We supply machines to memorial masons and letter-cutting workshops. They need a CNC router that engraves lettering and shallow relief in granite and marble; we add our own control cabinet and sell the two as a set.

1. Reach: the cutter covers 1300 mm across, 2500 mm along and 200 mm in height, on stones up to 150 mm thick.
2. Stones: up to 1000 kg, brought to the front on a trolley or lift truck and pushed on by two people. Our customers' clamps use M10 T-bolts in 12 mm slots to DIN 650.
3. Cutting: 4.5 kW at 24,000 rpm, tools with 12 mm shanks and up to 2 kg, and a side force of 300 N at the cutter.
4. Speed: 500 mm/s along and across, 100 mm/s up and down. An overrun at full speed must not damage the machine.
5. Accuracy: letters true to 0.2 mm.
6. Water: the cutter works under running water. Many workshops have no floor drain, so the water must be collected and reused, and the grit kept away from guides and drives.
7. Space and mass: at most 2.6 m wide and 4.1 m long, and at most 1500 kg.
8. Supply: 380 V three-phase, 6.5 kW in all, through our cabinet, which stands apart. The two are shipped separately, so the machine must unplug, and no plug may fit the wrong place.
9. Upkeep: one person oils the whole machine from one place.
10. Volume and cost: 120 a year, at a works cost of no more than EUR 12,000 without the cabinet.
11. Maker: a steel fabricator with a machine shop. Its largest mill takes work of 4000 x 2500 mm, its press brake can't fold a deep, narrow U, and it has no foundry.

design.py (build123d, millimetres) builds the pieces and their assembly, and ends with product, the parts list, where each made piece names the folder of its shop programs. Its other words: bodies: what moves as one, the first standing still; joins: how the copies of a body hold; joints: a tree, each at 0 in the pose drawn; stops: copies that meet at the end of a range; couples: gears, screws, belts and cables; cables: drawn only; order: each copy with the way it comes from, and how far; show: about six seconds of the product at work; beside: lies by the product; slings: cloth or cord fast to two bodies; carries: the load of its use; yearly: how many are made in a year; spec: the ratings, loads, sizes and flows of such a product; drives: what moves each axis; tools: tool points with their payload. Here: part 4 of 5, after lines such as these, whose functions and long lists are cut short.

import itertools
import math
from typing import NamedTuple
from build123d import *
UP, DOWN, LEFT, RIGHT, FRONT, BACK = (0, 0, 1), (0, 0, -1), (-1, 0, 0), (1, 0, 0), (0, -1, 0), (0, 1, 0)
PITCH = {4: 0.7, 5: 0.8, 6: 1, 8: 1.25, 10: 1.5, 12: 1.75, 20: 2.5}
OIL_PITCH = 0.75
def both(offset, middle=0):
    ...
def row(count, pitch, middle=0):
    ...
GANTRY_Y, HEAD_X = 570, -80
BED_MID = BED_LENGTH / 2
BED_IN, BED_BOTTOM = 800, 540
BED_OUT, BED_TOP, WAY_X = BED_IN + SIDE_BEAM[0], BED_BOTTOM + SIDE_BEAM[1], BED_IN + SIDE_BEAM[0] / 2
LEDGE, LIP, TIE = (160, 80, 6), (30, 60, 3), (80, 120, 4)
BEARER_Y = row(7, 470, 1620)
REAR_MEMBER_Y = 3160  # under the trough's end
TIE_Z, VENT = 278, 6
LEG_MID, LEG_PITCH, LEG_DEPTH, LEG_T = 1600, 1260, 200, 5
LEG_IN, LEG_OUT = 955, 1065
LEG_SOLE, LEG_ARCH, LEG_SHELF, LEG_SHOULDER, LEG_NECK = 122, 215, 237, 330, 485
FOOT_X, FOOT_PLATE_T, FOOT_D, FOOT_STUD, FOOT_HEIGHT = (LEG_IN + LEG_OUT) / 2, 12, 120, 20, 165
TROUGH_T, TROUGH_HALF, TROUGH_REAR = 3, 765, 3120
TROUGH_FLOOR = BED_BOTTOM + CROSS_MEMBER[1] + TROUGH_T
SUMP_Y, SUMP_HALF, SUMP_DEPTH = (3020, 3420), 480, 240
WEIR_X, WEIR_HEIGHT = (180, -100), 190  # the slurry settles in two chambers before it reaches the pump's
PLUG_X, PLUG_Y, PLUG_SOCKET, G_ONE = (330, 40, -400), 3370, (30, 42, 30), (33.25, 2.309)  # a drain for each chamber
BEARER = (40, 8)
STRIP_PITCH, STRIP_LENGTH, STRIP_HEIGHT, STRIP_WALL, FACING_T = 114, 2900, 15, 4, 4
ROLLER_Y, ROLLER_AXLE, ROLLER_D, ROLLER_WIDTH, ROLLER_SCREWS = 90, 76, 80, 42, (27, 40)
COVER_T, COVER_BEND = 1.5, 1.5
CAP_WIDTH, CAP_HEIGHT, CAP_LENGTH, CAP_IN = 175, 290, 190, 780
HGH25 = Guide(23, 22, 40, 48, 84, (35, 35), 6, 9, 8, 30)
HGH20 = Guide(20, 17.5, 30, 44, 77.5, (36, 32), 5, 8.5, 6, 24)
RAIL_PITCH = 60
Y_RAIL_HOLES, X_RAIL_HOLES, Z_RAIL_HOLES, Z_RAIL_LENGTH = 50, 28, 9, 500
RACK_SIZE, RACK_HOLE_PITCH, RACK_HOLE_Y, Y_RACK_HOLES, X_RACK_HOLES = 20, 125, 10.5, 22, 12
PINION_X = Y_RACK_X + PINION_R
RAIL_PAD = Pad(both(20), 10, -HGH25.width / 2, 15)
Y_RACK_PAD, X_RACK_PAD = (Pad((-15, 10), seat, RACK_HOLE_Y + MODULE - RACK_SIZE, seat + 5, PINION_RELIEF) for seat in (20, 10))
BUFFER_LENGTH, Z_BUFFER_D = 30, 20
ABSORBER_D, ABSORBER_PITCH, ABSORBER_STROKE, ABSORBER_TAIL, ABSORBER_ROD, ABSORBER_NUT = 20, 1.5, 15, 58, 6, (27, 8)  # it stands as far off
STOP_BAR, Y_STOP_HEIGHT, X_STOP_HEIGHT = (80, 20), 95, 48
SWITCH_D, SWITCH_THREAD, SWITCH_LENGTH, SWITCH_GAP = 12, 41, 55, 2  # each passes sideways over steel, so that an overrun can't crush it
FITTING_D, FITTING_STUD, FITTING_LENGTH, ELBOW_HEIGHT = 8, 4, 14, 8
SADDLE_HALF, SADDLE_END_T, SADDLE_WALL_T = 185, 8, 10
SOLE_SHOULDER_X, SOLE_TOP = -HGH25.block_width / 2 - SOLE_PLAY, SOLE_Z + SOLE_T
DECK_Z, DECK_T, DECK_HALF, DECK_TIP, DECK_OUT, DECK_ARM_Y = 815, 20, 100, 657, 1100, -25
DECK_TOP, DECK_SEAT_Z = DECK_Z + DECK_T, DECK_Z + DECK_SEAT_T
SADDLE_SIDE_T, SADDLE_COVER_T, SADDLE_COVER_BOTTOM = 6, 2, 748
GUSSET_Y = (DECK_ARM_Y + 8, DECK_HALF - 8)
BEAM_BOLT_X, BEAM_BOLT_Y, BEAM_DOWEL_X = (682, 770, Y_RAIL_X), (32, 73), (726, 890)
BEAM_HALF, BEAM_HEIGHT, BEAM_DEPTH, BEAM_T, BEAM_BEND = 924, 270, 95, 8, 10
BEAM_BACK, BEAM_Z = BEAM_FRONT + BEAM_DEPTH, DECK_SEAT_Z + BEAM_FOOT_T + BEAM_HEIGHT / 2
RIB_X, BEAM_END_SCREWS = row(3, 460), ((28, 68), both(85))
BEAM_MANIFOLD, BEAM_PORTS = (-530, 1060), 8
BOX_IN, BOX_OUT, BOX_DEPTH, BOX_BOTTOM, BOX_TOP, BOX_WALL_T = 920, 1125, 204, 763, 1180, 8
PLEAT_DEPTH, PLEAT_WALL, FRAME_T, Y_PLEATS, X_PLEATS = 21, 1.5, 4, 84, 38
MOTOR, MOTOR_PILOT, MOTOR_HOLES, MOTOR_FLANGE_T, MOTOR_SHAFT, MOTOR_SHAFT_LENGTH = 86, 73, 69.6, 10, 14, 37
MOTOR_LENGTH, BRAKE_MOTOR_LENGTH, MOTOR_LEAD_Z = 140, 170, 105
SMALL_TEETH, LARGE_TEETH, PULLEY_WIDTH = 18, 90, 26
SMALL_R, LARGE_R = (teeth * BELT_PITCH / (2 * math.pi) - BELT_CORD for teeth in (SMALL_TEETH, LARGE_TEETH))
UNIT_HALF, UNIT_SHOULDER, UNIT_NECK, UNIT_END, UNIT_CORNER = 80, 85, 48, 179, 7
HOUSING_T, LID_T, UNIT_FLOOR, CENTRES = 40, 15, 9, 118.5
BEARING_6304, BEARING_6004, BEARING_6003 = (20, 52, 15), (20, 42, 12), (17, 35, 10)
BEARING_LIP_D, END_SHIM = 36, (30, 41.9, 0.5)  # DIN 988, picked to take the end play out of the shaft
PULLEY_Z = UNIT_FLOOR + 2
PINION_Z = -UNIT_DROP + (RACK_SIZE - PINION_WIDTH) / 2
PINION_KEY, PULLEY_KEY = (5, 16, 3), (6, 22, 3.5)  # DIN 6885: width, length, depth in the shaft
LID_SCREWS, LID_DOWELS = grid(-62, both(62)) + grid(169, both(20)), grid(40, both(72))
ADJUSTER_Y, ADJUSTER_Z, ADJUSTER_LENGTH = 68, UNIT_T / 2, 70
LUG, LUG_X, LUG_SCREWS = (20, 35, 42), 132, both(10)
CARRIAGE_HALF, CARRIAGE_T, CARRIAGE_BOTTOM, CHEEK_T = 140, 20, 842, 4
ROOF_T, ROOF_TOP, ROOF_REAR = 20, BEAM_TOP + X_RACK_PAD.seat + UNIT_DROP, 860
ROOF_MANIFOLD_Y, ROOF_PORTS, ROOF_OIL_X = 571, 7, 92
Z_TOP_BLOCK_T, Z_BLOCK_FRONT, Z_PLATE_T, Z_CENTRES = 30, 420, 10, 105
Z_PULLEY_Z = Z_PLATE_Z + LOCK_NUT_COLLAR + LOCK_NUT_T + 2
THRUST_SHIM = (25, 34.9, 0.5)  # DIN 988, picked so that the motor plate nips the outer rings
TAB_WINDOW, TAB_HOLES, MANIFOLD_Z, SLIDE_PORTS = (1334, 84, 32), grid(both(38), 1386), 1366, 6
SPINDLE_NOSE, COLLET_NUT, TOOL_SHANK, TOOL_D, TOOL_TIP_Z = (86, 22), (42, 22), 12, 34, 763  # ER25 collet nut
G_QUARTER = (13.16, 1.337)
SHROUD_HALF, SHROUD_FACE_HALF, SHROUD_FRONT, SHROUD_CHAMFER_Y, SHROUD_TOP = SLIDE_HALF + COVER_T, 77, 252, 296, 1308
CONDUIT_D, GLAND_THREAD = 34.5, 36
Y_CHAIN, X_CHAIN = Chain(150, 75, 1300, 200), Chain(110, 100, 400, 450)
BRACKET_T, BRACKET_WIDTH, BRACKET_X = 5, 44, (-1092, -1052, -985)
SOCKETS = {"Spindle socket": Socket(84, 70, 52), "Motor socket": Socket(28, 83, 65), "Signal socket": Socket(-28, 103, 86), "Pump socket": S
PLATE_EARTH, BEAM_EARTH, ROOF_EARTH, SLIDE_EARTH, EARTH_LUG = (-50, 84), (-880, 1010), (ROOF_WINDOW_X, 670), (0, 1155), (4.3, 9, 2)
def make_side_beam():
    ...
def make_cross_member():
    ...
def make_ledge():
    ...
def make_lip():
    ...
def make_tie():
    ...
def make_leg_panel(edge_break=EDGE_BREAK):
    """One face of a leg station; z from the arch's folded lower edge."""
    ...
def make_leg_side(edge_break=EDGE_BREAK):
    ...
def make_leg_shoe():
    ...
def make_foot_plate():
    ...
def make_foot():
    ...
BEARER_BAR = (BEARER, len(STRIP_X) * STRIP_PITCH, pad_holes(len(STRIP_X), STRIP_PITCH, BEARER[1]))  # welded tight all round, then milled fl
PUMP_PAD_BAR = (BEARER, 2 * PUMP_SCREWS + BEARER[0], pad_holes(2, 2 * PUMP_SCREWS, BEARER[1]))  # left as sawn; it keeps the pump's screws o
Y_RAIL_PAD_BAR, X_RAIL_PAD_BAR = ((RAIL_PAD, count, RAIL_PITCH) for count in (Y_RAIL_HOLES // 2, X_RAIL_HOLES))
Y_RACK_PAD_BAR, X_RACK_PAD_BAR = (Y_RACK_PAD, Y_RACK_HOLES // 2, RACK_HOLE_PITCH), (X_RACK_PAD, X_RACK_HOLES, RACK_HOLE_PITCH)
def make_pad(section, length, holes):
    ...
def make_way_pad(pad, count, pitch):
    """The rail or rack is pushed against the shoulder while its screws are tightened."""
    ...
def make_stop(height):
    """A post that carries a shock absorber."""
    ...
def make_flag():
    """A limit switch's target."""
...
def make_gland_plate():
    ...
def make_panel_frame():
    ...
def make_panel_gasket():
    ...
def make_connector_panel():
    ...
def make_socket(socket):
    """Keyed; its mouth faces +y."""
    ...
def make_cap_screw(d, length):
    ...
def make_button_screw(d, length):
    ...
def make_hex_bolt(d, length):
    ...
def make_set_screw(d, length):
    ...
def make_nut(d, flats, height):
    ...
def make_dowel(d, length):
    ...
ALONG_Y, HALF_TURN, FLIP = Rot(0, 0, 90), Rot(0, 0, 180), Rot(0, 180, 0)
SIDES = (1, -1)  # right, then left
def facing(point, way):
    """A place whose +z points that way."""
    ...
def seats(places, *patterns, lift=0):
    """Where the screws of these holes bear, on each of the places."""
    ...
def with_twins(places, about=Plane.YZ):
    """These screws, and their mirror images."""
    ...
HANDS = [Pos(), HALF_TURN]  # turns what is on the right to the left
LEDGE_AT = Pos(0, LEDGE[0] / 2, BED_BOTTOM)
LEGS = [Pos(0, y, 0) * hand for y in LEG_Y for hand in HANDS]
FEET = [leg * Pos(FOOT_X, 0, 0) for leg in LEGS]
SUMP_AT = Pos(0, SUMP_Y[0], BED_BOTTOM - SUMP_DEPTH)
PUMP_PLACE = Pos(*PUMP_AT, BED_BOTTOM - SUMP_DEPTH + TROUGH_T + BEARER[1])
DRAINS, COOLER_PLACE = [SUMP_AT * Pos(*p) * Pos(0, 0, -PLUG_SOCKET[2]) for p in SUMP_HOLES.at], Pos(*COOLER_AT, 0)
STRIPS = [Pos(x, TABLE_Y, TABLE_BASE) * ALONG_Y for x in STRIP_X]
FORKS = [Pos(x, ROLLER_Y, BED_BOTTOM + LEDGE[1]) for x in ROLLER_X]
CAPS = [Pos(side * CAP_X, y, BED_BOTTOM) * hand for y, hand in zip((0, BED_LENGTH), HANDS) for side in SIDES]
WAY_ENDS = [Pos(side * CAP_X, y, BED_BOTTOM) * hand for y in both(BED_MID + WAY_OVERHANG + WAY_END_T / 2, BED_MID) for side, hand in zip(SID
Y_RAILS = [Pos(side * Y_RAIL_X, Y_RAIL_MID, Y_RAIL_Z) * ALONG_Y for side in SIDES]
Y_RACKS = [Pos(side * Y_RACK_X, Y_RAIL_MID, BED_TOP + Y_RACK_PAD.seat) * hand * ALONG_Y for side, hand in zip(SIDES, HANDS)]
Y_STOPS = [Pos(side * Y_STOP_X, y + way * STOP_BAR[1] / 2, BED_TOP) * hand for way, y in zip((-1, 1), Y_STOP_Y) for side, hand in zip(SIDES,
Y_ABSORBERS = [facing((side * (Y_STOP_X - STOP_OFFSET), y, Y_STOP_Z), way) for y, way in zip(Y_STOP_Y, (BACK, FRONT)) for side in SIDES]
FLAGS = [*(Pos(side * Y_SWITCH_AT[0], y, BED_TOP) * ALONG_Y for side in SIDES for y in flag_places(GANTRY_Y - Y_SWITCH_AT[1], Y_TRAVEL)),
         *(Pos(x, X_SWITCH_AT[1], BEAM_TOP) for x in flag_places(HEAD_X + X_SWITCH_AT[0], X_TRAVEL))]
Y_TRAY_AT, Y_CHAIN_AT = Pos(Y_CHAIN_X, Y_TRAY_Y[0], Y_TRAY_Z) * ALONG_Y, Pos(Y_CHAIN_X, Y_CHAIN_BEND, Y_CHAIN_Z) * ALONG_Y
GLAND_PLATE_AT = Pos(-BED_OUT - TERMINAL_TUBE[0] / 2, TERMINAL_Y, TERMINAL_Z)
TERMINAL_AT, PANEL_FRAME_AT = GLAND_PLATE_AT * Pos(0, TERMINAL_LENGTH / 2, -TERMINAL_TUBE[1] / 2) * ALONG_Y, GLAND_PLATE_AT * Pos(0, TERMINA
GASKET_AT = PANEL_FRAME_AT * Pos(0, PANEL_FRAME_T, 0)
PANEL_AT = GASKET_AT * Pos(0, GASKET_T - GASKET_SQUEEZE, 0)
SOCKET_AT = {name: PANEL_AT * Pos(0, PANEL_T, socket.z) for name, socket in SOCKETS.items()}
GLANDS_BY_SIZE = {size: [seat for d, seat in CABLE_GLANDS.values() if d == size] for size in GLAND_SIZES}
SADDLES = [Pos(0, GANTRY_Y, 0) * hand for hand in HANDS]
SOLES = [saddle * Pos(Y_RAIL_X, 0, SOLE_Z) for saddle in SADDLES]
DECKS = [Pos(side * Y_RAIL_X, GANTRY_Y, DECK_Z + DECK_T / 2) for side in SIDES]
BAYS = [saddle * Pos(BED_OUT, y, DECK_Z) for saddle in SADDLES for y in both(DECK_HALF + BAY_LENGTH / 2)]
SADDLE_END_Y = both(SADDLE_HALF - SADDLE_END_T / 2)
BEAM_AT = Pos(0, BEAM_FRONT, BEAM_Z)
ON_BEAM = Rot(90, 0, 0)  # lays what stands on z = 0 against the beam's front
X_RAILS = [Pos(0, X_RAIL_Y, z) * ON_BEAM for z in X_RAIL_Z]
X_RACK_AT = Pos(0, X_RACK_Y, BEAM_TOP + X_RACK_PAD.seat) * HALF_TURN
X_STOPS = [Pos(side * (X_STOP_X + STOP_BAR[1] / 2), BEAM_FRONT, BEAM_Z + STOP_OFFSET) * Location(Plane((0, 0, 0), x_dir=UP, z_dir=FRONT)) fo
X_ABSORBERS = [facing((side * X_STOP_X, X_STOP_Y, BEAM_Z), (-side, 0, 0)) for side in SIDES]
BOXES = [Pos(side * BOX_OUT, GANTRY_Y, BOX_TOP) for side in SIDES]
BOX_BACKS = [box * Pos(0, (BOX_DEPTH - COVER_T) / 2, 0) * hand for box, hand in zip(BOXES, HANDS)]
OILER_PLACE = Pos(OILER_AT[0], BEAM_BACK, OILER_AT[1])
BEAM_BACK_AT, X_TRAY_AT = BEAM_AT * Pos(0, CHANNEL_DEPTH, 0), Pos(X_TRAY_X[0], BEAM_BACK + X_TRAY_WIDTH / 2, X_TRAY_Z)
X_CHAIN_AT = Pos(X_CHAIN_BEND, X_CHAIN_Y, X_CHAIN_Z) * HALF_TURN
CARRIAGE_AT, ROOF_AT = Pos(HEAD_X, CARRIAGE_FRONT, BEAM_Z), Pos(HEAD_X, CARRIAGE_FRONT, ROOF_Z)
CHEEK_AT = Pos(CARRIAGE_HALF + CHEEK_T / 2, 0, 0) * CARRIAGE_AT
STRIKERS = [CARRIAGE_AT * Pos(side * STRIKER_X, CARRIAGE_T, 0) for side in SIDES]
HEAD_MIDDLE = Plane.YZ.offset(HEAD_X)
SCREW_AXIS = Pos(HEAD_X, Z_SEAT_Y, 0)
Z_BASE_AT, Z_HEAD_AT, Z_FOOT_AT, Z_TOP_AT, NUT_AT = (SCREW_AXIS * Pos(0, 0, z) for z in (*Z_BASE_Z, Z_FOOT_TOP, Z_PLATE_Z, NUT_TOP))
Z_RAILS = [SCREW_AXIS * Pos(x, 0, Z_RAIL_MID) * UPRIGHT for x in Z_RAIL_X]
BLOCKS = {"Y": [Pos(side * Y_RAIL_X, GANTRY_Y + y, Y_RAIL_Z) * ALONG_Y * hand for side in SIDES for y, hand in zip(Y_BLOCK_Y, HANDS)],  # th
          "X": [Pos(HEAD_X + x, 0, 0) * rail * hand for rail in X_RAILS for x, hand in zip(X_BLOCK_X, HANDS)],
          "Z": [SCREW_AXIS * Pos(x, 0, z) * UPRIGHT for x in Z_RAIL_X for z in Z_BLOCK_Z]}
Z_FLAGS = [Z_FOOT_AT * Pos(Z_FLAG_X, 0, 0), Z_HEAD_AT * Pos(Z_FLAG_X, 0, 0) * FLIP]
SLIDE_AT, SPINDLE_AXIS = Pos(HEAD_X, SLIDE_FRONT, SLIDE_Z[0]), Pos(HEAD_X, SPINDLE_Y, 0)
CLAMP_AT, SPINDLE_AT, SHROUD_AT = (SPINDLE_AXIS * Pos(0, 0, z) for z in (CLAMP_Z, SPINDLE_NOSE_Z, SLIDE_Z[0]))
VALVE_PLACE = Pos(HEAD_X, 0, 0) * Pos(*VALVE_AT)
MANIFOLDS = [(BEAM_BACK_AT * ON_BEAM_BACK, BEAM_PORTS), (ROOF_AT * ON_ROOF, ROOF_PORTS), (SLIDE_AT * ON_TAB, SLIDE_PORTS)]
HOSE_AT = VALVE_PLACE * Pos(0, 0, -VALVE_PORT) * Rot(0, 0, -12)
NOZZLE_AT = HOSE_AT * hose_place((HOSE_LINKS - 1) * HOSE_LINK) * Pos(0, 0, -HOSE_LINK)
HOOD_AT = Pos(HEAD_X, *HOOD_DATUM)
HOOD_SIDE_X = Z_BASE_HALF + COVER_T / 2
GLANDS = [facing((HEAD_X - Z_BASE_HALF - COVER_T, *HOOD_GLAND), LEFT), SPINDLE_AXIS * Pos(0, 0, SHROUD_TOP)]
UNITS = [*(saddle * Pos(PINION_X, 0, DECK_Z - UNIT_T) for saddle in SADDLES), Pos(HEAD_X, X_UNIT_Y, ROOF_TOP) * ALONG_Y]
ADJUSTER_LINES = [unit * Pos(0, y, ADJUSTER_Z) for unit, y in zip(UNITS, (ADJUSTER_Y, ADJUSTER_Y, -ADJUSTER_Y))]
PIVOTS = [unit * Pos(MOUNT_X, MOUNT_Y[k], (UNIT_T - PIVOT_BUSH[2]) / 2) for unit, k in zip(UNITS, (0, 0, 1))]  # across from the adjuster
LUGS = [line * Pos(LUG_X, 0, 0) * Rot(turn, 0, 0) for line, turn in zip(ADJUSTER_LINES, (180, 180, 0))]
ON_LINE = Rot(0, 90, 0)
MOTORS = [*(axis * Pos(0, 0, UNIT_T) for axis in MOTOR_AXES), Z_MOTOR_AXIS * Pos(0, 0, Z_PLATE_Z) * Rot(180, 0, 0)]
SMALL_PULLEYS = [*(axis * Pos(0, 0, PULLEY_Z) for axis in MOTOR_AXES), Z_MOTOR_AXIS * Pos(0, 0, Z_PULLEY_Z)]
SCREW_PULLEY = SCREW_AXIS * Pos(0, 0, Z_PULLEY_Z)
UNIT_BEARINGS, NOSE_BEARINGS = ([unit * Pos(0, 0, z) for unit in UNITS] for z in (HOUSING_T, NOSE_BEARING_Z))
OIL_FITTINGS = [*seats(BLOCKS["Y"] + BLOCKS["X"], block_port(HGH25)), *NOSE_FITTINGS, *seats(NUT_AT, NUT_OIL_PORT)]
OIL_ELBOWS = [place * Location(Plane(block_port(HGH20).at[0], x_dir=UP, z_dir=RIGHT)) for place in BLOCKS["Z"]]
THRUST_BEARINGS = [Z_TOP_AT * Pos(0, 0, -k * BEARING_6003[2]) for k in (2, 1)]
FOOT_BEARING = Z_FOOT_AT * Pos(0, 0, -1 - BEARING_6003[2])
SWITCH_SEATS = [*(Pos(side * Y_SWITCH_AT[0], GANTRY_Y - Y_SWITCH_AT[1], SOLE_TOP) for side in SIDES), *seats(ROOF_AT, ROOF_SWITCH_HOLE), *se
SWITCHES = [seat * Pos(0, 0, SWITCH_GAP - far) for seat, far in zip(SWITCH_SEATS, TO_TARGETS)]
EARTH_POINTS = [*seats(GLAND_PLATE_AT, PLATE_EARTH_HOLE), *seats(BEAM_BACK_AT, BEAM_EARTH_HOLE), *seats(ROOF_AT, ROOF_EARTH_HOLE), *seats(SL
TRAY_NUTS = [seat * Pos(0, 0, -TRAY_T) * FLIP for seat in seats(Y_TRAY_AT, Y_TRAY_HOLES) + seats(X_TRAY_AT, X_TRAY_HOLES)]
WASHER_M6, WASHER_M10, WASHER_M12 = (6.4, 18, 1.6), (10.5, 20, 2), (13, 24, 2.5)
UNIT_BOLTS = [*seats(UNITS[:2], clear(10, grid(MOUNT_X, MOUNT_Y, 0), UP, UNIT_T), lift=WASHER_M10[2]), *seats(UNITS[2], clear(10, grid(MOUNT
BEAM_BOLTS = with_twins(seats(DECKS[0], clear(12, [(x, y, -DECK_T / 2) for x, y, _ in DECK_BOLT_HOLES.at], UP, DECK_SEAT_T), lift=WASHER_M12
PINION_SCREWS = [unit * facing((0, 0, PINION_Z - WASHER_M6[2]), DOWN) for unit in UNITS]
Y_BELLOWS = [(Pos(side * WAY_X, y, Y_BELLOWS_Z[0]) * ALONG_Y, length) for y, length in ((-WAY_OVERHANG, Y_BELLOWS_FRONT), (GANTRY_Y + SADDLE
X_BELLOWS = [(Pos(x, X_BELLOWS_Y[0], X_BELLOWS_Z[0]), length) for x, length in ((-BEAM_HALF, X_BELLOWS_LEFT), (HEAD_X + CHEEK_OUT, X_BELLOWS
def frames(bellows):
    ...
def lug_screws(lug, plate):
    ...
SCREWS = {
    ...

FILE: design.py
    "Bracket screw": ("ISO7380", 5, 25, [Pos(-PINION_X - LUG_X, GANTRY_Y + ADJUSTER_Y + y, DECK_TOP) for y in LUG_SCREWS]),
    "Y chain screw": ("ISO7380", 5, 8, seats(Y_CHAIN_AT, chain_holes(Y_CHAIN)[1])),
    "X tray screw": ("ISO7380", 5, 12, seats(X_CHAIN_AT, chain_holes(X_CHAIN)[0])),
    "Lid screw": ("ISO4762", 6, 20, seats([unit * Pos(0, 0, HOUSING_T) for unit in UNITS], LID_SCREW_HOLES)),
    "Motor screw": ("ISO4762", 5, 20, seats(MOTORS, MOTOR_FLANGE_HOLES)),
    "Pulley set screw": ("ISO4026", 4, 4, [pulley * facing((0, MOTOR_SHAFT / 2 + 4, PULLEY_WIDTH / 2), BACK) for pulley in (*SMALL_PULLEYS, SCREW_PULLEY)]),
    "Pinion screw": ("ISO4762", 6, 12, PINION_SCREWS),
    "Nose screw": ("ISO4762", 5, 16, seats(UNITS, NOSE_HOLES)),
    "Gauge plug": ("ISO4026", 10, 10, seats(UNITS, GAUGE_HOLE)),
    "Unit bolt": ("ISO4762", 10, 70, UNIT_BOLTS),
    "Lug screw": ("ISO4762", 6, 30, [place for lug, plate in zip(LUGS, (DECK_T, DECK_T, ROOF_T)) for place in lug_screws(lug, plate)]),
    "Adjuster": ("ISO4017", 8, ADJUSTER_LENGTH, [line * Pos(UNIT_SHOULDER + ADJUSTER_LENGTH, 0, 0) * ON_LINE for line in ADJUSTER_LINES]),
    "Striker screw": ("ISO4762", 8, 50, seats(STRIKERS, STRIKER_HOLES)),
    "X block screw": ("ISO4762", 6, 20, seats(CARRIAGE_AT, CARRIAGE_HOLES)),
    "Roof screw": ("ISO4762", 8, 25, seats(ROOF_AT, ROOF_HOLES)),
    "Cheek screw": ("ISO7380", 5, 12, with_twins(seats(CHEEK_AT, CHEEK_HOLES), HEAD_MIDDLE)),
    "Cheek bellows screw": ("ISO7380", 4, 8, with_twins(seats(CHEEK_AT, CHEEK_BELLOWS_HOLES), HEAD_MIDDLE)),
    "X chain screw": ("ISO7380", 5, 12, seats(X_CHAIN_AT, chain_holes(X_CHAIN)[1])),
    "Z base screw": ("ISO4762", 8, 35, seats(Z_BASE_AT, Z_BASE_HOLES)),
    "Z rail screw": ("ISO4762", 5, 20, seats(Z_RAILS, rail_holes(HGH20, Z_RAIL_HOLES))),
    "Z foot screw": ("ISO4762", 8, 35, seats(Z_BASE_AT, Z_BASE_FOOT_HOLES)),
    "Z head screw": ("ISO4762", 8, 35, seats(Z_HEAD_AT, Z_HEAD_HOLES)),
    "Z flag screw": ("ISO7380", 4, 10, seats(Z_FLAGS, Z_FLAG_HOLES)),
    "Z plate screw": ("ISO4762", 6, 20, seats(Z_TOP_AT * ALONG_Y, Z_PLATE_HOLES)),
    "Hood screw": ("ISO7380", 5, 10, with_twins(seats(HOOD_AT * Pos(HOOD_SIDE_X, 0, 0), HOOD_HOLES), HEAD_MIDDLE)),
    "Ball nut screw": ("ISO4762", 6, 20, seats(NUT_AT, NUT_FLANGE_HOLES)),
    "Z block screw": ("ISO4762", 5, 20, seats(SLIDE_AT, SLIDE_BLOCK_HOLES)),
    "Nut housing screw": ("ISO4762", 8, 25, seats(SLIDE_AT, SLIDE_NUT_HOLES)),
    "Clamp screw": ("ISO4762", 8, 30, seats(CLAMP_AT, CLAMP_HOLES)),
    "Pinch screw": ("ISO4762", 8, 60, seats(CLAMP_AT, PINCH_HOLES)),
    "Manifold screw": ("ISO4762", 5, 25, [seat for place, ports in MANIFOLDS for seat in seats(place, manifold_holes(ports))]),
    "Valve screw": ("ISO4762", 5, 20, seats(VALVE_PLACE, VALVE_HOLES)),
    "Shroud screw": ("ISO7380", 5, 8, seats(SHROUD_AT, *SHROUD_HOLES)),
    "Earth screw": ("ISO7380", 4, 6, [point * Pos(0, 0, EARTH_LUG[2]) for point in EARTH_POINTS]),
}


def screws(name):
    standard, d, length, places = SCREWS[name]
    screw = {"ISO4762": make_cap_screw, "ISO7380": make_button_screw, "ISO4017": make_hex_bolt, "ISO4026": make_set_screw}[standard](d, length)
    return at(places, screw)


def at(places, piece):
    return [place * piece for place in places]


if __name__ == "__main__":
    block_25 = make_block(HGH25)
    assembly = Compound(children=[
        *at([Pos(side * WAY_X, BED_MID, BED_BOTTOM) * ALONG_Y for side in SIDES], make_side_beam()),  # Side beam
        *at([Pos(0, y, BED_BOTTOM) for y in (*BEARER_Y, REAR_MEMBER_Y)], make_cross_member()),  # Cross member
        LEDGE_AT * make_ledge(),  # Ledge-1
        Pos(0, LIP[0] / 2, BED_BOTTOM + LEDGE[1]) * make_lip(),  # Lip-1
        *at([leg * Pos(0, -LEG_DEPTH / 2, LEG_ARCH) for leg in LEGS], make_leg_panel()),  # Leg panel
        *at([leg * Pos(BED_OUT, 0, LEG_SHELF) for leg in LEGS], make_leg_side()),  # Leg side
        *at([leg * Pos(LEG_OUT, 0, LEG_SHELF) for leg in LEGS], make_leg_shoe()),  # Leg shoe
        *at([foot * Pos(0, 0, LEG_SOLE - FOOT_PLATE_T) for foot in FEET], make_foot_plate()),  # Foot plate
        *at([Pos(side * (BED_OUT - TIE[0] / 2), y, TIE_Z - TIE[1] / 2) * ALONG_Y for y in row(2, LEG_PITCH, LEG_MID) for side in SIDES], make_tie()),  # Tie
        *at(FEET, make_foot()),  # Foot
        *at([foot * Pos(0, 0, LEG_SOLE) for foot in FEET], make_nut(FOOT_STUD, 30, 18)),  # Foot nut
        Pos(0, LEDGE[0], TROUGH_FLOOR) * make_trough_floor(),  # Trough floor-1
        Pos(TROUGH_HALF, 0, TROUGH_FLOOR) * make_trough_wall(1),  # Trough wall right-1
        Pos(-TROUGH_HALF, 0, TROUGH_FLOOR) * make_trough_wall(-1),  # Trough wall left-1
        Pos(0, TROUGH_REAR, TROUGH_FLOOR) * make_trough_end(),  # Trough end-1
        SUMP_AT * make_sump(),  # Sump-1
        *at([SUMP_AT * Pos(side * (SUMP_HALF + TROUGH_T / 2), 0, 0) for side in SIDES], make_sump_end()),  # Sump end
        *at([SUMP_AT * Pos(x, 0, 0) for x in WEIR_X], make_weir()),  # Weir
        *at(DRAINS, make_drain_socket()),  # Drain socket
        *at([drain * FLIP for drain in DRAINS], make_drain_plug()),  # Drain plug
        COOLER_PLACE * make_cooler(),  # Cooler-1
        PUMP_PLACE * Pos(0, 0, -BEARER[1]) * make_pad(*PUMP_PAD_BAR),  # Pump pad-1
        PUMP_PLACE * make_pump(),  # Pump-1
        *at([Pos(0, y, TROUGH_FLOOR) for y in BEARER_Y], make_pad(*BEARER_BAR)),  # Bearer
        *at(STRIPS, make_table_strip()),  # Table strip
        *at([strip * Pos(0, 0, STRIP_HEIGHT) for strip in STRIPS], make_facing()),  # Facing
        *at(FORKS, make_roller_fork()),  # Roller fork
        *at([fork * Pos(0, 0, ROLLER_AXLE) * ON_LINE for fork in FORKS], make_roller()),  # Roller
        *at([rail * Pos(x, 0, -RAIL_PAD.seat) for rail in Y_RAILS for x in both(Y_RAIL_HOLES * RAIL_PITCH / 4)], make_way_pad(*Y_RAIL_PAD_BAR)),  # Y rail pad
        *at([rack * Pos(x, RACK_HOLE_Y, -Y_RACK_PAD.seat) * HALF_TURN for rack in Y_RACKS for x in both(Y_RACK_HOLES * RACK_HOLE_PITCH / 4)], make_way_pad(*Y_RACK_PAD_BAR)),  # Y rack pad
        *at(Y_RAILS, make_rail(HGH25, Y_RAIL_HOLES)),  # Y rail
        *at(Y_RACKS, make_rack(Y_RACK_HOLES)),  # Y rack
        *at(Y_STOPS, make_stop(Y_STOP_HEIGHT)),  # Y stop
        *at(FLAGS, make_flag()),  # Flag
        *at([place for place, _ in Y_BELLOWS[:2]], make_bellows(way_section, Y_FRAME, Y_PLEATS, Y_BELLOWS_FRONT)),  # Front bellows
        *at([place for place, _ in Y_BELLOWS[2:]], make_bellows(way_section, Y_FRAME, Y_PLEATS, Y_BELLOWS_REAR)),  # Rear bellows
        *at(frames(Y_BELLOWS), make_frame(Y_FRAME, Y_FRAME_HOLES)),  # Y frame
        *at(Y_ABSORBERS + X_ABSORBERS, make_absorber()),  # Shock absorber
        *at(CAPS, make_way_shelf()),  # Way shelf
        *at(WAY_ENDS, make_way_end()),  # Way end
        *at(CAPS, make_cap_bracket()),  # Cap bracket
        *at(CAPS, make_cap_sleeve()),  # Cap sleeve
        *at(CAPS, make_cap_side()),  # Cap side
        *at([cap * Pos(0, -CAP_LENGTH, CAP_HEIGHT / 2) * ON_BEAM for cap in CAPS], make_cap_nose()),  # Cap nose
        Y_TRAY_AT * make_tray(*Y_TRAY),  # Y tray-1
        Y_CHAIN_AT * make_chain(Y_CHAIN, False),  # Y chain lying-1
        TERMINAL_AT * make_terminal_box(),  # Terminal box-1
        GLAND_PLATE_AT * make_gland_plate(),  # Gland plate-1
        PANEL_FRAME_AT * make_panel_frame(),  # Panel frame-1
        GASKET_AT * make_panel_gasket(),  # Panel gasket-1
        PANEL_AT * make_connector_panel(),  # Connector panel-1
        SOCKET_AT["Spindle socket"] * make_socket(SOCKETS["Spindle socket"]),  # Spindle socket-1
        SOCKET_AT["Motor socket"] * make_socket(SOCKETS["Motor socket"]),  # Motor socket-1
        SOCKET_AT["Signal socket"] * make_socket(SOCKETS["Signal socket"]),  # Signal socket-1
        SOCKET_AT["Pump socket"] * make_socket(SOCKETS["Pump socket"]),  # Pump socket-1
        *at(GLANDS_BY_SIZE[12], make_cable_gland(12)),  # Signal gland
        *at(GLANDS_BY_SIZE[16], make_cable_gland(16)),  # Cable gland
        *at(GLANDS_BY_SIZE[20], make_cable_gland(20)),  # Spindle gland
        *at(TRAY_NUTS, make_nut(5, 8, 6.2)),  # Tray nut
        *at(EARTH_POINTS, make_ring(*EARTH_LUG)),  # Earth lug

        *at(BLOCKS["Y"], block_25),  # Y block
        *at(SOLES, make_sole()),  # Sole
        *at([saddle * Pos(BED_IN, 0, DECK_Z) for saddle in SADDLES], make_saddle_wall()),  # Saddle wall
        *at([saddle * Pos(BED_IN + SADDLE_WALL_T, y, SOLE_TOP) for saddle in SADDLES for y in both(DECK_HALF - SADDLE_WALL_T / 2)], make_saddle_web()),  # Saddle web
        *at([sole * Pos(0, y, 0) for sole in SOLES for y in SADDLE_END_Y], make_saddle_end()),  # Saddle end
        *at([bay * Pos(-SADDLE_SIDE_T / 2, 0, 0) for bay in BAYS], make_saddle_side()),  # Saddle side
        *at(BAYS, make_saddle_cover()),  # Saddle cover
        DECKS[0] * make_deck(1),  # Deck right-1
        DECKS[1] * make_deck(-1),  # Deck left-1
        *at([Pos(side * BED_IN, GANTRY_Y + y, DECK_Z) * hand for side, hand in zip(SIDES, HANDS) for y in GUSSET_Y], make_gusset()),  # Gusset
        BEAM_AT * make_beam_channel(),  # Beam channel-1
        *at([BEAM_AT * Pos(x, 0, 0) for x in RIB_X], make_beam_rib()),  # Beam rib
        *at([BEAM_AT * Pos(side * (BEAM_HALF - BEAM_T / 2), 0, 0) for side in SIDES], make_beam_end()),  # Beam end
        BEAM_BACK_AT * make_beam_back(),  # Beam back-1
        *at([deck * Pos(0, BEAM_DOWEL_Y, DECK_SEAT) * hand for deck, hand in zip(DECKS, HANDS)], make_beam_foot()),  # Beam foot
        *at([bolt * Pos(0, 0, -WASHER_M12[2]) for bolt in BEAM_BOLTS], make_ring(*WASHER_M12)),  # Beam washer
        *at([Pos(side * x, GANTRY_Y + BEAM_DOWEL_Y, DECK_Z + 2) for side in SIDES for x in BEAM_DOWEL_X], make_dowel(10, 30)),  # Beam dowel
        *at([rail * Pos(0, 0, -RAIL_PAD.seat) for rail in X_RAILS], make_way_pad(*X_RAIL_PAD_BAR)),  # X rail pad
        X_RACK_AT * Pos(0, RACK_HOLE_Y, -X_RACK_PAD.seat) * HALF_TURN * make_way_pad(*X_RACK_PAD_BAR),  # X rack pad-1
        *at(X_RAILS, make_rail(HGH25, X_RAIL_HOLES)),  # X rail
        X_RACK_AT * make_rack(X_RACK_HOLES),  # X rack-1
        *at(X_STOPS, make_stop(X_STOP_HEIGHT)),  # X stop
        X_BELLOWS[0][0] * make_bellows(beam_section, X_FRAME, X_PLEATS, X_BELLOWS_LEFT),  # Left bellows-1
        X_BELLOWS[1][0] * make_bellows(beam_section, X_FRAME, X_PLEATS, X_BELLOWS_RIGHT),  # Right bellows-1
        *at(frames(X_BELLOWS), make_frame(X_FRAME, X_FRAME_HOLES)),  # X frame
        *at([Pos(side * BOX_WALL_X, GANTRY_Y, BEAM_Z) for side in SIDES], make_box_wall()),  # Box wall
        BOXES[0] * make_box_sleeve(1),  # Box sleeve right-1
        BOXES[1] * make_box_sleeve(-1),  # Box sleeve left-1
        *at(BOX_BACKS, make_box_back()),  # Box back
        *at(with_twins(seats(BOX_BACKS[0], BOX_GROMMET_HOLES)), make_grommet()),  # Grommet
        *at([Pos(side * BOX_OUT, GANTRY_Y, (BOX_TOP + BOX_BOTTOM) / 2) * Rot(0, 0, side * 90) * ON_BEAM for side in SIDES], make_box_nose()),  # Box nose
        OILER_PLACE * make_oiler(),  # Oiler-1
        MANIFOLDS[0][0] * make_manifold(BEAM_PORTS),  # Beam manifold-1
        *at(OIL_FITTINGS, make_oil_fitting()),  # Oil fitting
        Pos(BRACKET_X[0], BRACKET_Y, DECK_Z) * make_chain_bracket(),  # Chain bracket-1
        Y_CHAIN_AT * make_chain(Y_CHAIN, True),  # Y chain travelling-1
        X_TRAY_AT * make_tray(*X_TRAY),  # X tray-1
        X_CHAIN_AT * make_chain(X_CHAIN, False),  # X chain lying-1
        *at(SWITCHES, make_switch()),  # Home switch
        *at(SWITCH_SEATS, make_nut(SWITCH_D, 18, 6)),  # Switch nut

        *at(UNITS, make_housing()),  # Housing
        *at([unit * Pos(0, 0, HOUSING_T) for unit in UNITS], make_lid()),  # Lid

        *at([unit * Pos(*p, HOUSING_T - 8) for unit in UNITS for p in LID_DOWELS], make_dowel(5, 16)),  # Lid dowel
        *at(UNIT_BEARINGS, make_ring(27.6, *BEARING_6004[1:])),  # Shaft bearing outer
        *at(UNIT_BEARINGS, make_ring(BEARING_6004[0], 27, BEARING_6004[2])),  # Shaft bearing inner
        *at([bearing * Pos(0, 0, BEARING_6004[2]) for bearing in UNIT_BEARINGS], make_ring(*END_SHIM)),  # End shim
        *at(NOSE_BEARINGS, make_ring(32.6, *BEARING_6304[1:])),  # Nose bearing outer
        *at(NOSE_BEARINGS, make_ring(BEARING_6304[0], 32, BEARING_6304[2])),  # Nose bearing inner
        *at(UNITS, make_pinion_shaft()),  # Pinion shaft
        *at([unit * Pos(0, 0, SHAFT_KEYS[0][2]) for unit in UNITS], make_key(*SHAFT_KEYS[0][:2])),  # Pinion key
        *at([unit * Pos(0, 0, SHAFT_KEYS[1][2]) for unit in UNITS], make_key(*SHAFT_KEYS[1][:2])),  # Pulley key
        *at([unit * Pos(0, 0, PINION_Z) for unit in UNITS], make_pinion()),  # Pinion
        *at([screw * Pos(0, 0, -WASHER_M6[2]) for screw in PINION_SCREWS], make_ring(*WASHER_M6)),  # Pinion washer
        *at([unit * Pos(0, 0, PULLEY_Z) for unit in UNITS], make_large_pulley()),  # Large pulley
        *at([unit * Pos(0, 0, PULLEY_Z) for unit in UNITS], make_taper_bush()),  # Taper bush
        *at([unit * Pos(0, 0, HOUSING_T - SPACER_T) for unit in UNITS], make_spacer()),  # Spacer
        *at(SMALL_PULLEYS, make_small_pulley(True)),  # Small pulley
        *at([unit * Pos(0, 0, PULLEY_Z) for unit in UNITS], make_belt(LARGE_R, SMALL_R, CENTRES)),  # Belt
        *at(MOTORS[:3], make_motor(MOTOR_LENGTH)),  # Motor
        *at(MOTORS[:3], make_rotor()),  # Rotor
        *at([bolt * Pos(0, 0, -WASHER_M10[2]) for bolt in UNIT_BOLTS], make_ring(*WASHER_M10)),  # Unit washer
        *at(PIVOTS, make_pivot_bush()),  # Pivot bush
        *at(UNITS, make_bearing_nose()),  # Bearing nose
        *at(LUGS, make_lug()),  # Lug
        *at([line * Pos(LUG_X + LUG[0] / 2, 0, 0) * ON_LINE for line in ADJUSTER_LINES], make_nut(8, 13, 6.8)),  # Adjuster nut

        *at(BLOCKS["X"], block_25),  # X block
        CARRIAGE_AT * make_carriage_plate(),  # Carriage plate-1
        *at(STRIKERS, make_striker()),  # Striker
        ROOF_AT * make_roof(),  # Roof-1
        MANIFOLDS[1][0] * make_manifold(ROOF_PORTS),  # Roof manifold-1
        *at([Pos(side * (CARRIAGE_HALF + CHEEK_T / 2), 0, 0) * CARRIAGE_AT for side in SIDES], make_cheek()),  # Cheek
        X_CHAIN_AT * make_chain(X_CHAIN, True),  # X chain travelling-1
        Z_BASE_AT * make_z_base(),  # Z base-1
        *at([*seats(Z_BASE_AT, Z_BASE_DOWEL_HOLES, lift=-Z_BASE_DOWEL_HOLES.depth - 15), *seats(SLIDE_AT, SLIDE_DOWEL_HOLE, lift=-16)], make_dowel(8, 30)),  # Plate dowel
        *at(seats(Z_BASE_AT, Z_BASE_TOP_DOWEL_HOLES, lift=-10), make_dowel(6, 20)),  # Z head dowel
        *at(Z_RAILS, make_rail(HGH20, Z_RAIL_HOLES, Z_RAIL_LENGTH)),  # Z rail
        Z_HEAD_AT * make_z_head(),  # Z head-1
        Z_FOOT_AT * make_z_foot(),  # Z foot-1
        *at(seats(Z_FOOT_AT, Z_FOOT_BUFFER_HOLES) + seats(Z_HEAD_AT, Z_HEAD_BUFFER_HOLES), make_buffer(Z_BUFFER_D, 6)),  # Z buffer
        *at(Z_FLAGS, make_z_flag()),  # Z flag
        Z_TOP_AT * Pos(0, 0, -THRUST_DEPTH) * make_ring(*THRUST_SHIM),  # Thrust shim-1
        *at(THRUST_BEARINGS, make_ring(23.3, *BEARING_6003[1:])),  # Thrust bearing outer
        *at(THRUST_BEARINGS, make_ring(BEARING_6003[0], 22.8, BEARING_6003[2])),  # Thrust bearing inner
        FOOT_BEARING * make_ring(23.3, *BEARING_6003[1:]),  # Foot bearing outer-1
        FOOT_BEARING * make_ring(BEARING_6003[0], 22.8, BEARING_6003[2]),  # Foot bearing inner-1
        Z_TOP_AT * make_ball_screw(),  # Ball screw-1
        Z_TOP_AT * Pos(0, 0, SCREW_KEY_Z) * make_key(MOTOR_SHAFT, PINION_KEY),  # Screw key-1
        Z_TOP_AT * make_lock_nut(),  # Lock nut-1
        SCREW_PULLEY * make_small_pulley(False),  # Screw pulley-1
        Z_TOP_AT * ALONG_Y * make_z_motor_plate(),  # Z motor plate-1
        MOTORS[3] * make_motor(BRAKE_MOTOR_LENGTH),  # Z motor-1
        MOTORS[3] * make_rotor(),  # Z rotor-1
        SCREW_AXIS * Pos(0, 0, Z_PULLEY_Z) * ALONG_Y * make_belt(SMALL_R, SMALL_R, Z_CENTRES),  # Z belt-1
        HOOD_AT * make_hood_wrap(),  # Hood wrap-1
        HOOD_AT * Pos(HOOD_SIDE_X, 0, 0) * make_hood_side(False),  # Hood side right-1
        HOOD_AT * Pos(-HOOD_SIDE_X, 0, 0) * make_hood_side(True),  # Hood side left-1
        *at(GLANDS, make_conduit_gland()),  # Conduit gland
        *at([gland * Pos(0, 0, -COVER_T - 6) for gland in GLANDS], make_nut(GLAND_THREAD, 43, 6)),  # Gland nut

        *at(BLOCKS["Z"], make_block(HGH20)),  # Z block
        *at(OIL_ELBOWS, make_oil_elbow()),  # Oil elbow
        NUT_AT * make_ball_nut(),  # Ball nut-1
        NUT_AT * make_nut_housing(),  # Nut housing-1
        SLIDE_AT * make_slide_plate(),  # Slide plate-1
        CLAMP_AT * make_spindle_clamp(),  # Spindle clamp-1
        SPINDLE_AT * make_spindle(),  # Spindle-1
        SPINDLE_AT * make_spindle_shaft(),  # Spindle shaft-1
        SPINDLE_AT * Pos(0, 0, COLLET_TOP) * make_collet(),  # Collet-1
        SPINDLE_AXIS * Pos(0, 0, TOOL_TIP_Z) * make_cutter(),  # Cutter-1
        MANIFOLDS[2][0] * make_manifold(SLIDE_PORTS),  # Oil manifold-1
        VALVE_PLACE * make_valve(),  # Valve-1
        VALVE_PLACE * make_valve_lever(),  # Valve lever-1
        HOSE_AT * make_hose(),  # Coolant hose-1
        NOZZLE_AT * make_nozzle(),  # Nozzle-1
        SHROUD_AT * make_shroud(),  # Shroud-1
        SPINDLE_AXIS * Pos(0, 0, SHROUD_TOP) * make_shroud_top(),  # Shroud top-1

        *screws("Y rail screw"),  # Y rail screw
        *screws("Y rack screw"),  # Y rack screw
        *screws("Table screw"),  # Table screw
        *screws("Roller screw"),  # Roller screw
        *screws("Pump screw"),  # Pump screw
        *screws("Cap screw"),  # Cap screw
        *screws("Way end screw"),  # Way end screw
        *screws("Socket screw"),  # Socket screw
        *screws("Panel screw"),  # Panel screw
        *screws("Y tray screw"),  # Y tray screw
        *screws("Y block screw"),  # Y block screw
        *screws("Saddle bellows screw"),  # Saddle bellows screw
        *screws("Saddle cover screw"),  # Saddle cover screw
        *screws("Beam bolt"),  # Beam bolt
        *screws("X rail screw"),  # X rail screw
        *screws("X rack screw"),  # X rack screw
        *screws("Box wall screw"),  # Box wall screw
        *screws("Box bellows screw"),  # Box bellows screw
        *screws("Box top screw"),  # Box top screw
        *screws("Box rear screw"),  # Box rear screw
        *screws("Oiler screw"),  # Oiler screw
        *screws("Bracket screw"),  # Bracket screw
        *screws("Y chain screw"),  # Y chain screw
        *screws("X tray screw"),  # X tray screw
        *screws("Lid screw"),  # Lid screw
        *screws("Motor screw"),  # Motor screw
        *screws("Pulley set screw"),  # Pulley set screw
        *screws("Pinion screw"),  # Pinion screw
        *screws("Nose screw"),  # Nose screw
        *screws("Gauge plug"),  # Gauge plug
        *screws("Unit bolt"),  # Unit bolt
        *screws("Lug screw"),  # Lug screw
        *screws("Adjuster"),  # Adjuster
        *screws("Striker screw"),  # Striker screw
        *screws("X block screw"),  # X block screw
        *screws("Roof screw"),  # Roof screw
        *screws("Cheek screw"),  # Cheek screw
        *screws("Cheek bellows screw"),  # Cheek bellows screw
        *screws("X chain screw"),  # X chain screw
        *screws("Z base screw"),  # Z base screw
        *screws("Z rail screw"),  # Z rail screw
        *screws("Z foot screw"),  # Z foot screw
        *screws("Z head screw"),  # Z head screw
        *screws("Z flag screw"),  # Z flag screw
        *screws("Z plate screw"),  # Z plate screw
        *screws("Hood screw"),  # Hood screw
        *screws("Ball nut screw"),  # Ball nut screw
        *screws("Z block screw"),  # Z block screw
        *screws("Nut housing screw"),  # Nut housing screw
        *screws("Clamp screw"),  # Clamp screw
        *screws("Pinch screw"),  # Pinch screw
        *screws("Manifold screw"),  # Manifold screw
        *screws("Valve screw"),  # Valve screw
        *screws("Shroud screw"),  # Shroud screw
        *screws("Earth screw"),  # Earth screw
    ])


# ---------------------------------------------------------------- The product: pieces

STEEL, SHEET, ALLOY = "mild steel S235", "steel DC01", "aluminium 6061-T6"
BLACK, BRIGHT, ZINC = "black paint", "aluminium", "zinc steel"


def made(material, finish, *names):
    return {name: {"folder": name.lower().replace(" ", "_"), "material": material, "finish": finish} for name in names}


def bought(what, material, finish, threads=None, **grams):
    """One bought unit: its parts, each with its mass."""
    parts = {name.replace("_", " "): {"bought": what, "material": material, "finish": finish, "grams": mass} for name, mass in grams.items()}
    for name, listed in (threads or {}).items():
        parts[name]["threads"] = listed
    return parts


def thread(male, d, pitch, start, end):
    return {"male": male, "d": d, "pitch": pitch, "from": list(start), "to": list(end)}


def threads_of(*patterns):
    return [thread(False, h.d, h.pitch, p, Vector(p) + Vector(h.along) * h.depth) for h in patterns for p in h.at]


def on_axis(male, d, pitch, z0, z1):
    return [thread(male, d, pitch, (0, 0, z0), (0, 0, z1))]


def guide(axis, size, length, rail_grams, block_grams):
    name = f"linear guide HGH{25 if size is HGH25 else 20}CA, rail {length} with two blocks"
    return bought(name, "hardened shaft steel", "steel", {f"{axis} block": threads_of(block_holes(size), block_port(size))}, **{f"{axis} rail": rail_grams, f"{axis} block": block_grams})


STEPPER = "closed-loop stepper motor, frame 86, 8.5 N m, 70 V 6 A, with keyed plugs and 1000-line encoder"
LARGE_PULLEY = "timing pulley HTD 5M, 90 teeth, steel, with taper bush 1210, bore 20"
VALVE = "ball valve G1/4 with foot, push-in inlet for 8 tube"
WET_SCREWS = ("Table screw", "Roller screw", "Pump screw", "Valve screw")  # stainless: they stand in the cutting water
SEALED_SCREWS = ("Table screw", "Roller screw")  # their holes run through the trough's floor, or into the ledge
COVER_SCREWS = ("Cap screw", "Saddle cover screw", "Box top screw", "Box rear screw", "Hood screw", "Shroud screw", "Cheek bellows screw", "Box bellows screw")  # bright
PIECES = {
    **made(STEEL, BLACK, "Side beam", "Cross member", "Ledge", "Lip", "Leg panel", "Leg side", "Leg shoe", "Foot plate", "Tie", "Trough floor", "Trough wall right", "Trough wall left",
           "Trough end", "Sump", "Sump end", "Weir", "Bearer", "Y rail pad", "Y rack pad", "Y stop", "Way end", "Cap bracket", "Y tray", "Terminal box", "Gland plate", "Panel frame",
           "Connector panel", "Sole", "Saddle wall", "Saddle web", "Saddle end", "Saddle side", "Deck right", "Deck left", "Gusset", "Beam channel", "Beam rib", "Beam end", "Beam back",
           "Beam foot", "X rail pad", "X rack pad", "X stop", "X tray", "Box wall", "Chain bracket", "Y frame", "X frame", "Cheek", "Way shelf", "Flag", "Pump pad"),
    **made(SHEET, BLACK, "Cap sleeve", "Cap side", "Cap nose", "Saddle cover", "Box sleeve right", "Box sleeve left", "Box back", "Box nose", "Hood wrap", "Hood side right",
           "Hood side left", "Shroud", "Shroud top"),
    **made(STEEL, ZINC, "Lug", "Striker"),
    **made(SHEET, ZINC, "Z flag"),
    **made("free-cutting steel 11SMnPb30", "blackened steel", "Spacer", "Pivot bush"),
    **made("steel C45", "steel", "Pinion shaft"),
    **made(ALLOY, BRIGHT, "Housing", "Lid", "Z base", "Z head", "Z foot", "Z motor plate", "Nut housing", "Spindle clamp"),
    **made(ALLOY, BLACK, "Carriage plate", "Roof", "Slide plate", "Bearing nose"),
    **made("rubber EPDM", "black rubber", "Panel gasket"),
    **made("aluminium 6063-T6", BRIGHT, "Table strip"),
    **made("PVC", "#4a4b4d plastic", "Facing"),

    **bought(f"way bellows 150 x 128, {Y_PLEATS} pleats, coated fabric", "fabric", "black fabric", Front_bellows=770, Rear_bellows=770),
    **bought(f"beam bellows 183 x 331, {X_PLEATS} pleats, coated fabric", "fabric", "black fabric", Left_bellows=500, Right_bellows=500),
    **bought("levelling foot 120, M20", STEEL, "chrome", {"Foot": on_axis(True, FOOT_STUD, PITCH[FOOT_STUD], 54, FOOT_HEIGHT)}, Foot=1600),
    **bought("submersible pump 230 V 100 W, 4.5 m head, with strainer and thermal cut-out", "PP", "black plastic", Pump=1900),
    **bought("spindle water cooler 230 V 100 W, 50 W/K, 9 l, with pump, fan and flow switch", SHEET, "grey paint", Cooler=11500),
    **bought("welding socket G1", STEEL, BLACK, {"Drain socket": threads_of(PLUG_THREAD)}, Drain_socket=135),
    **bought("plug G1 with sealing ring", "brass CW617N", "brass", {"Drain plug": on_axis(True, *G_ONE, 0, -PLUG_LENGTH)}, Drain_plug=150),
    **bought("fixed castor, nylon wheel 80 x 42, 250 kg", STEEL, ZINC, Roller_fork=520),
    **bought("fixed castor, nylon wheel 80 x 42, 250 kg", "PA6", "#f1eedd plastic", Roller=200),
    **guide("Y", HGH25, Y_RAIL_HOLES * RAIL_PITCH, 9630, 510),
    **guide("X", HGH25, X_RAIL_HOLES * RAIL_PITCH, 5390, 510),
    **guide("Z", HGH20, Z_RAIL_LENGTH, 1100, 300),
    **bought("helical rack and pinion set, module 1.5, 20 teeth, hardened and ground", "hardened shaft steel", "steel", Y_rack=7700, X_rack=4200, Pinion=95),
    **bought("shock absorber M20 x 1.5, stroke 15, 58 J, for 130 to 200 kg at 0.5 m/s, with lock nut", "steel C45", "blackened steel",
             {"Shock absorber": on_axis(True, ABSORBER_D, ABSORBER_PITCH, 0, -ABSORBER_TAIL)}, Shock_absorber=150),
    **bought("rubber buffer 20 x 30, M6", "rubber NR", "black rubber", {"Z buffer": on_axis(True, 6, PITCH[6], 0, -8)}, Z_buffer=18),
    **bought("drag chain 35 x 150, radius 75, with strain-relief combs", "PA6-GF30", "black plastic", Y_chain_lying=2100, Y_chain_travelling=700),
    **bought("drag chain 35 x 110, radius 100, with strain-relief combs", "PA6-GF30", "black plastic", X_chain_lying=540, X_chain_travelling=1020),
    **bought("heavy-duty socket 6B, keyed right, 6 contacts and earth, 500 V 16 A", "aluminium A380", "grey paint", Spindle_socket=130),
    **bought("heavy-duty socket 10B, keyed, 18 contacts and earth, 500 V 16 A", "aluminium A380", "grey paint", Motor_socket=155),
    **bought("heavy-duty socket 16B, keyed, 40 contacts and earth, 250 V 10 A", "aluminium A380", "grey paint", Signal_socket=190),
    **bought("heavy-duty socket 6B, keyed left, 6 contacts and earth, 500 V 16 A", "aluminium A380", "grey paint", Pump_socket=130),
    **bought("cable gland M20 x 1.5 with screen contact", "brass C360", "nickel", {"Spindle gland": on_axis(True, 20, 1.5, 0, -CABLE_GLAND_STUB)}, Spindle_gland=40),
    **bought("grommet 16", "rubber EPDM", "black rubber", Grommet=2),
    **bought("ring terminal M4 with toothed washer", "copper", "nickel", Earth_lug=1),
    **bought("shim ring DIN 988 25 x 35 x 0.5", "spring steel", "steel", Thrust_shim=1.8),
    **bought("shim ring DIN 988 30 x 42 x 0.5", "spring steel", "steel", End_shim=2.6),
    **bought("hand oiler 0.35 l", "PC", "clear", Oiler=700),
    **bought("oil manifold with inlet, through port and six metering valves", "brass C360", "brass", Beam_manifold=210),
    **bought("oil manifold with inlet, through port and five metering valves", "brass C360", "brass", Roof_manifold=185),
    **bought("oil manifold with inlet and five metering valves", "brass C360", "brass", Oil_manifold=160),
    **bought("straight compression fitting M6 x 0.75 for 4 tube", "brass C360", "brass", {"Oil fitting": on_axis(True, 6, OIL_PITCH, 0, -FITTING_STUD)}, Oil_fitting=6),
    **bought("swivel elbow fitting M6 x 0.75 for 4 tube", "brass C360", "brass", {"Oil elbow": on_axis(True, 6, OIL_PITCH, 0, -FITTING_STUD)}, Oil_elbow=9),
    **bought("inductive switch M12, 24 V, range 4, normally closed, with keyed plug", "brass C360", "nickel", {"Home switch": on_axis(True, SWITCH_D, 1, 0, SWITCH_THREAD)}, Home_switch=25),
    **bought("timing pulley HTD 5M, 18 teeth, flanged, bore 14", "steel C45", "steel", {"Small pulley": threads_of(PULLEY_SET_SCREW)}, Small_pulley=80),
    **bought("timing pulley HTD 5M, 18 teeth, without flanges, bore 14", "steel C45", "steel", {"Screw pulley": threads_of(PULLEY_SET_SCREW)}, Screw_pulley=70),
    **bought(LARGE_PULLEY, "steel C45", "blackened steel", Large_pulley=1630),
    **bought(LARGE_PULLEY, "cast iron", "blackened steel", Taper_bush=240),
    **bought("timing belt HTD 535-5M-25, high-torque grade", "rubber CR", "black rubber", Belt=50),
    **bought("timing belt HTD 300-5M-25, high-torque grade", "rubber CR", "black rubber", Z_belt=28),
    **bought(STEPPER, STEEL, BLACK, Motor=4200),
    **bought(STEPPER, STEEL, "steel", Rotor=175),
    **bought(STEPPER + " and 24 V spring brake", STEEL, BLACK, Z_motor=5300),
    **bought(STEPPER + " and 24 V spring brake", STEEL, "steel", Z_rotor=175),
    **bought("parallel key DIN 6885 A 5 x 5 x 16", "steel C45", "steel", Pinion_key=2.9, Screw_key=2.9),
    **bought("parallel key DIN 6885 A 6 x 6 x 22", "steel C45", "steel", Pulley_key=5.8),
    **bought("washer ISO 7093 M6", STEEL, ZINC, Pinion_washer=2.8),
    **bought("ball bearing 6304-2RS", "bearing steel 100Cr6", "steel", Nose_bearing_outer=100, Nose_bearing_inner=45),
    **bought("ball bearing 6004-2RS C3", "bearing steel 100Cr6", "steel", Shaft_bearing_outer=48, Shaft_bearing_inner=21),
    **bought("ball bearing 6003-2RS", "bearing steel 100Cr6", "steel", Foot_bearing_outer=27, Foot_bearing_inner=12),
    **bought("angular-contact ball bearing 7003-2RS", "bearing steel 100Cr6", "steel", Thrust_bearing_outer=28, Thrust_bearing_inner=12),
    **bought("ball screw 25 x 5 with preloaded flanged nut, ends machined", "hardened shaft steel", "steel",
             {"Ball screw": on_axis(True, BEARING_6003[0], 1, 0, LOCK_NUT_TOP + 1), "Ball nut": threads_of(NUT_OIL_PORT)}, Ball_screw=1400, Ball_nut=400),
    **bought("self-locking bearing nut M17 x 1", "steel C45", "blackened steel", {"Lock nut": on_axis(False, BEARING_6003[0], 1, 0, LOCK_NUT_TOP)}, Lock_nut=30),
    **bought("conduit gland 34.5, M36 x 1.5", "PA6", "black plastic", {"Conduit gland": on_axis(True, GLAND_THREAD, 1.5, 0, -GLAND_STUB)}, Conduit_gland=25),
    **bought("gland lock nut M36 x 1.5", "PA6", "black plastic", {"Gland nut": on_axis(False, GLAND_THREAD, 1.5, 0, 6)}, Gland_nut=5),
    **bought("water-cooled spindle motor 380 V 4.5 kW 24000 rpm, 105 x 290, ER25, with thermistor", "stainless steel 304", "steel", {"Spindle shaft": on_axis(True, *NOSE_THREAD[:2], COLLET_TOP, COLLET_TOP - NOSE_THREAD[2])},
             Spindle=12400, Spindle_shaft=1550),
    **bought("ER25 spring collet 12 in its clamping nut", "spring steel", "steel", {"Collet": on_axis(False, *NOSE_THREAD[:2], 0, -NOSE_THREAD[2])}, Collet=120),
    **bought("sintered diamond cutter 34, shank 12", "steel C45", "blackened steel", Cutter=170),
    **bought(VALVE, "brass CW617N", "brass", {"Valve": threads_of(VALVE_OUTLET)}, Valve=110),
    **bought(VALVE, "brass CW617N", "red paint", Valve_lever=25),
    **bought("jointed coolant hose G1/4 with nozzle", "acetal (POM)", "#23239a plastic", {"Coolant hose": on_axis(True, *G_QUARTER, 0, 8)}, Coolant_hose=40),
    **bought("jointed coolant hose G1/4 with nozzle", "acetal (POM)", "orange plastic", Nozzle=5),

    **{name: {"bought": standard} for name, standard in {
        "Foot nut": "ISO4032 M20", "Switch nut": "ISO4035 M12x1", "Adjuster nut": "ISO4032 M8", "Beam washer": "ISO7089 M12", "Unit washer": "ISO7089 M10", "Beam dowel": "ISO2338 10x30",
        "Lid dowel": "ISO2338 5x16", "Plate dowel": "ISO2338 8x30", "Z head dowel": "ISO2338 6x20", "Tray nut": "ISO7040 M5", "Signal gland": "GLAND M12", "Cable gland": "GLAND M16"}.items()},
    **{name: {"bought": f"{standard} M{d}x{length}" + (" A2" if name in WET_SCREWS else "") + (" with thread sealant" if name in SEALED_SCREWS else ""),
              **({"finish": ZINC} if name in COVER_SCREWS else {})}
       for name, (standard, d, length, _) in SCREWS.items()},
}


# ---------------------------------------------------------------- The product: bodies and joins

def named(name, *numbers):
    return [f"{name}-{k}" for k in numbers]


def first(count, *names):
    return [f"{name}-{k + 1}" for name in names for k in range(count)]


def numbered(k, *names):
    return [f"{name}-{k}" for name in names]


def share(name, k=1, of=1):
    """The k-th of so many equal shares of these screws."""
    count = len(SCREWS[name][3]) // of
    return named(name, *range((k - 1) * count + 1, k * count + 1))


def all_screws(*names):
    return [copy for name in names for copy in share(name)]


def pair(name, k):
    return named(name, 2 * k - 1, 2 * k)


def unit_case(k):
    return [*numbered(k, "Housing", "Lid", "Bearing nose", "Shaft bearing outer", "Nose bearing outer", "End shim", "Gauge plug", "Motor", "Belt", "Lug", "Adjuster", "Adjuster nut", "Pivot bush"),
            NOSE_FITTING[k], *share("Lid screw", k, 3), *share("Nose screw", k, 3), *share("Motor screw", k, 4),
            *(copy for name in ("Lid dowel", "Unit bolt", "Unit washer", "Lug screw") for copy in pair(name, k))]


def joined(kind, ones, others):
    return [[a, b, kind] for a in ones for b in others]


UNIT_NAMES, DECK = ("right", "left", "cross"), {1: "Deck right-1", 2: "Deck left-1"}
Y_FITTINGS, X_FITTINGS, NOSE_FITTING, NUT_FITTING = first(4, "Oil fitting"), named("Oil fitting", 5, 6, 7, 8), {k: f"Oil fitting-{k + 8}" for k in (1, 2, 3)}, "Oil fitting-12"
Y_CLOTH, X_CLOTH = first(2, "Front bellows", "Rear bellows"), first(1, "Left bellows", "Right bellows")
BODIES = {
    "bed": first(2, "Side beam"),
    # A bellows is fast to two bodies and a drag chain rolls between two; the bellows ride with one, and each run of a chain with its own
    "gantry": [*Y_CLOTH, *named("Y frame", 2, 4, 5, 7), *named("X frame", 1, 4), *DECK.values(), *Y_FITTINGS,
               *first(1, "Beam channel", "Beam back", "X rack pad", "X rack", "Box sleeve right", "Box sleeve left", "Oiler", "Beam manifold", "Chain bracket",
                      "Y chain travelling", "X tray", "X chain lying"),
               *first(2, "Sole", "Saddle wall", "Beam end", "Beam foot", "X rail pad", "X rail", "X stop", "Box wall", "Box back", "Box nose", "Home switch", "Switch nut"),
               *first(4, "Y block", "Saddle web", "Saddle end", "Saddle side", "Saddle cover", "Gusset", "Beam dowel", "Grommet"), *first(len(RIB_X), "Beam rib"),
               *first(len(BEAM_BOLTS), "Beam washer"), *named("Shock absorber", 5, 6), *pair("Flag", 3), *named("Tray nut", 3, 4), *numbered(2, "Earth lug", "Earth screw"), *unit_case(1), *unit_case(2),
               *share("Manifold screw", 1, 3),
               *all_screws("Y block screw", "Saddle bellows screw", "Saddle cover screw", "Beam bolt", "X rail screw", "X rack screw", "Box wall screw", "Box bellows screw", "Box top screw",
                           "Box rear screw", "Oiler screw", "Bracket screw", "Y chain screw", "X tray screw")],
    "carriage": [*X_CLOTH, *named("X frame", 2, 3), *X_FITTINGS,
                 *first(1, "Carriage plate", "Roof", "Roof manifold", "X chain travelling", "Z base", "Z head", "Z foot", "Foot bearing outer", "Z motor plate", "Z motor", "Z belt", "Hood wrap",
                        "Hood side right", "Hood side left", "Conduit gland", "Gland nut", "Thrust shim"),
                 *first(2, "Cheek", "Striker", "Z rail", "Z flag", "Plate dowel", "Z head dowel", "Thrust bearing outer"), *first(4, "X block", "Z buffer"),
                 *numbered(3, "Home switch", "Switch nut", "Earth lug", "Earth screw"), *unit_case(3), *share("Motor screw", 4, 4), *share("Manifold screw", 2, 3),
                 *all_screws("X block screw", "Striker screw", "Roof screw", "Cheek screw", "Cheek bellows screw", "X chain screw", "Z base screw", "Z rail screw", "Z foot screw",
                             "Z head screw", "Z flag screw", "Z plate screw", "Hood screw")],
    "slide": [*first(1, "Ball nut", "Nut housing", "Slide plate", "Spindle clamp", "Spindle", "Oil manifold", "Valve", "Coolant hose", "Nozzle", "Shroud", "Shroud top"), NUT_FITTING, "Plate dowel-3",
              *first(4, "Z block", "Oil elbow"), *numbered(2, "Conduit gland", "Gland nut"), *numbered(4, "Home switch", "Switch nut", "Earth lug", "Earth screw"),
              *numbered(5, "Home switch", "Switch nut"), *share("Manifold screw", 3, 3),
              *all_screws("Ball nut screw", "Z block screw", "Nut housing screw", "Clamp screw", "Pinch screw", "Valve screw", "Shroud screw")],
    "spindle": first(1, "Spindle shaft", "Collet", "Cutter"),
    "valve": ["Valve lever-1"],
    **{f"{unit} pinion": numbered(k, "Pinion shaft", "Pinion key", "Pulley key", "Pinion", "Pinion washer", "Pinion screw", "Large pulley", "Taper bush", "Spacer", "Shaft bearing inner",
                                  "Nose bearing inner") for k, unit in enumerate(UNIT_NAMES, 1)},
    **{f"{unit} rotor": numbered(k, "Rotor", "Small pulley", "Pulley set screw") for k, unit in enumerate(UNIT_NAMES, 1)},
    "lift screw": [*first(1, "Ball screw", "Lock nut", "Screw key", "Screw pulley", "Foot bearing inner"), *first(2, "Thrust bearing inner"), "Pulley set screw-5"],
    "lift rotor": ["Z rotor-1", *numbered(4, "Small pulley", "Pulley set screw")],
    **{f"roller {k}": [f"Roller-{k}"] for k in range(1, len(FORKS) + 1)},
}

CROSS_MEMBERS, TROUGH_WALLS = first(len(BEARER_Y) + 1, "Cross member"), first(1, "Trough wall right", "Trough wall left")
BOX_SLEEVES = first(1, "Box sleeve right", "Box sleeve left")
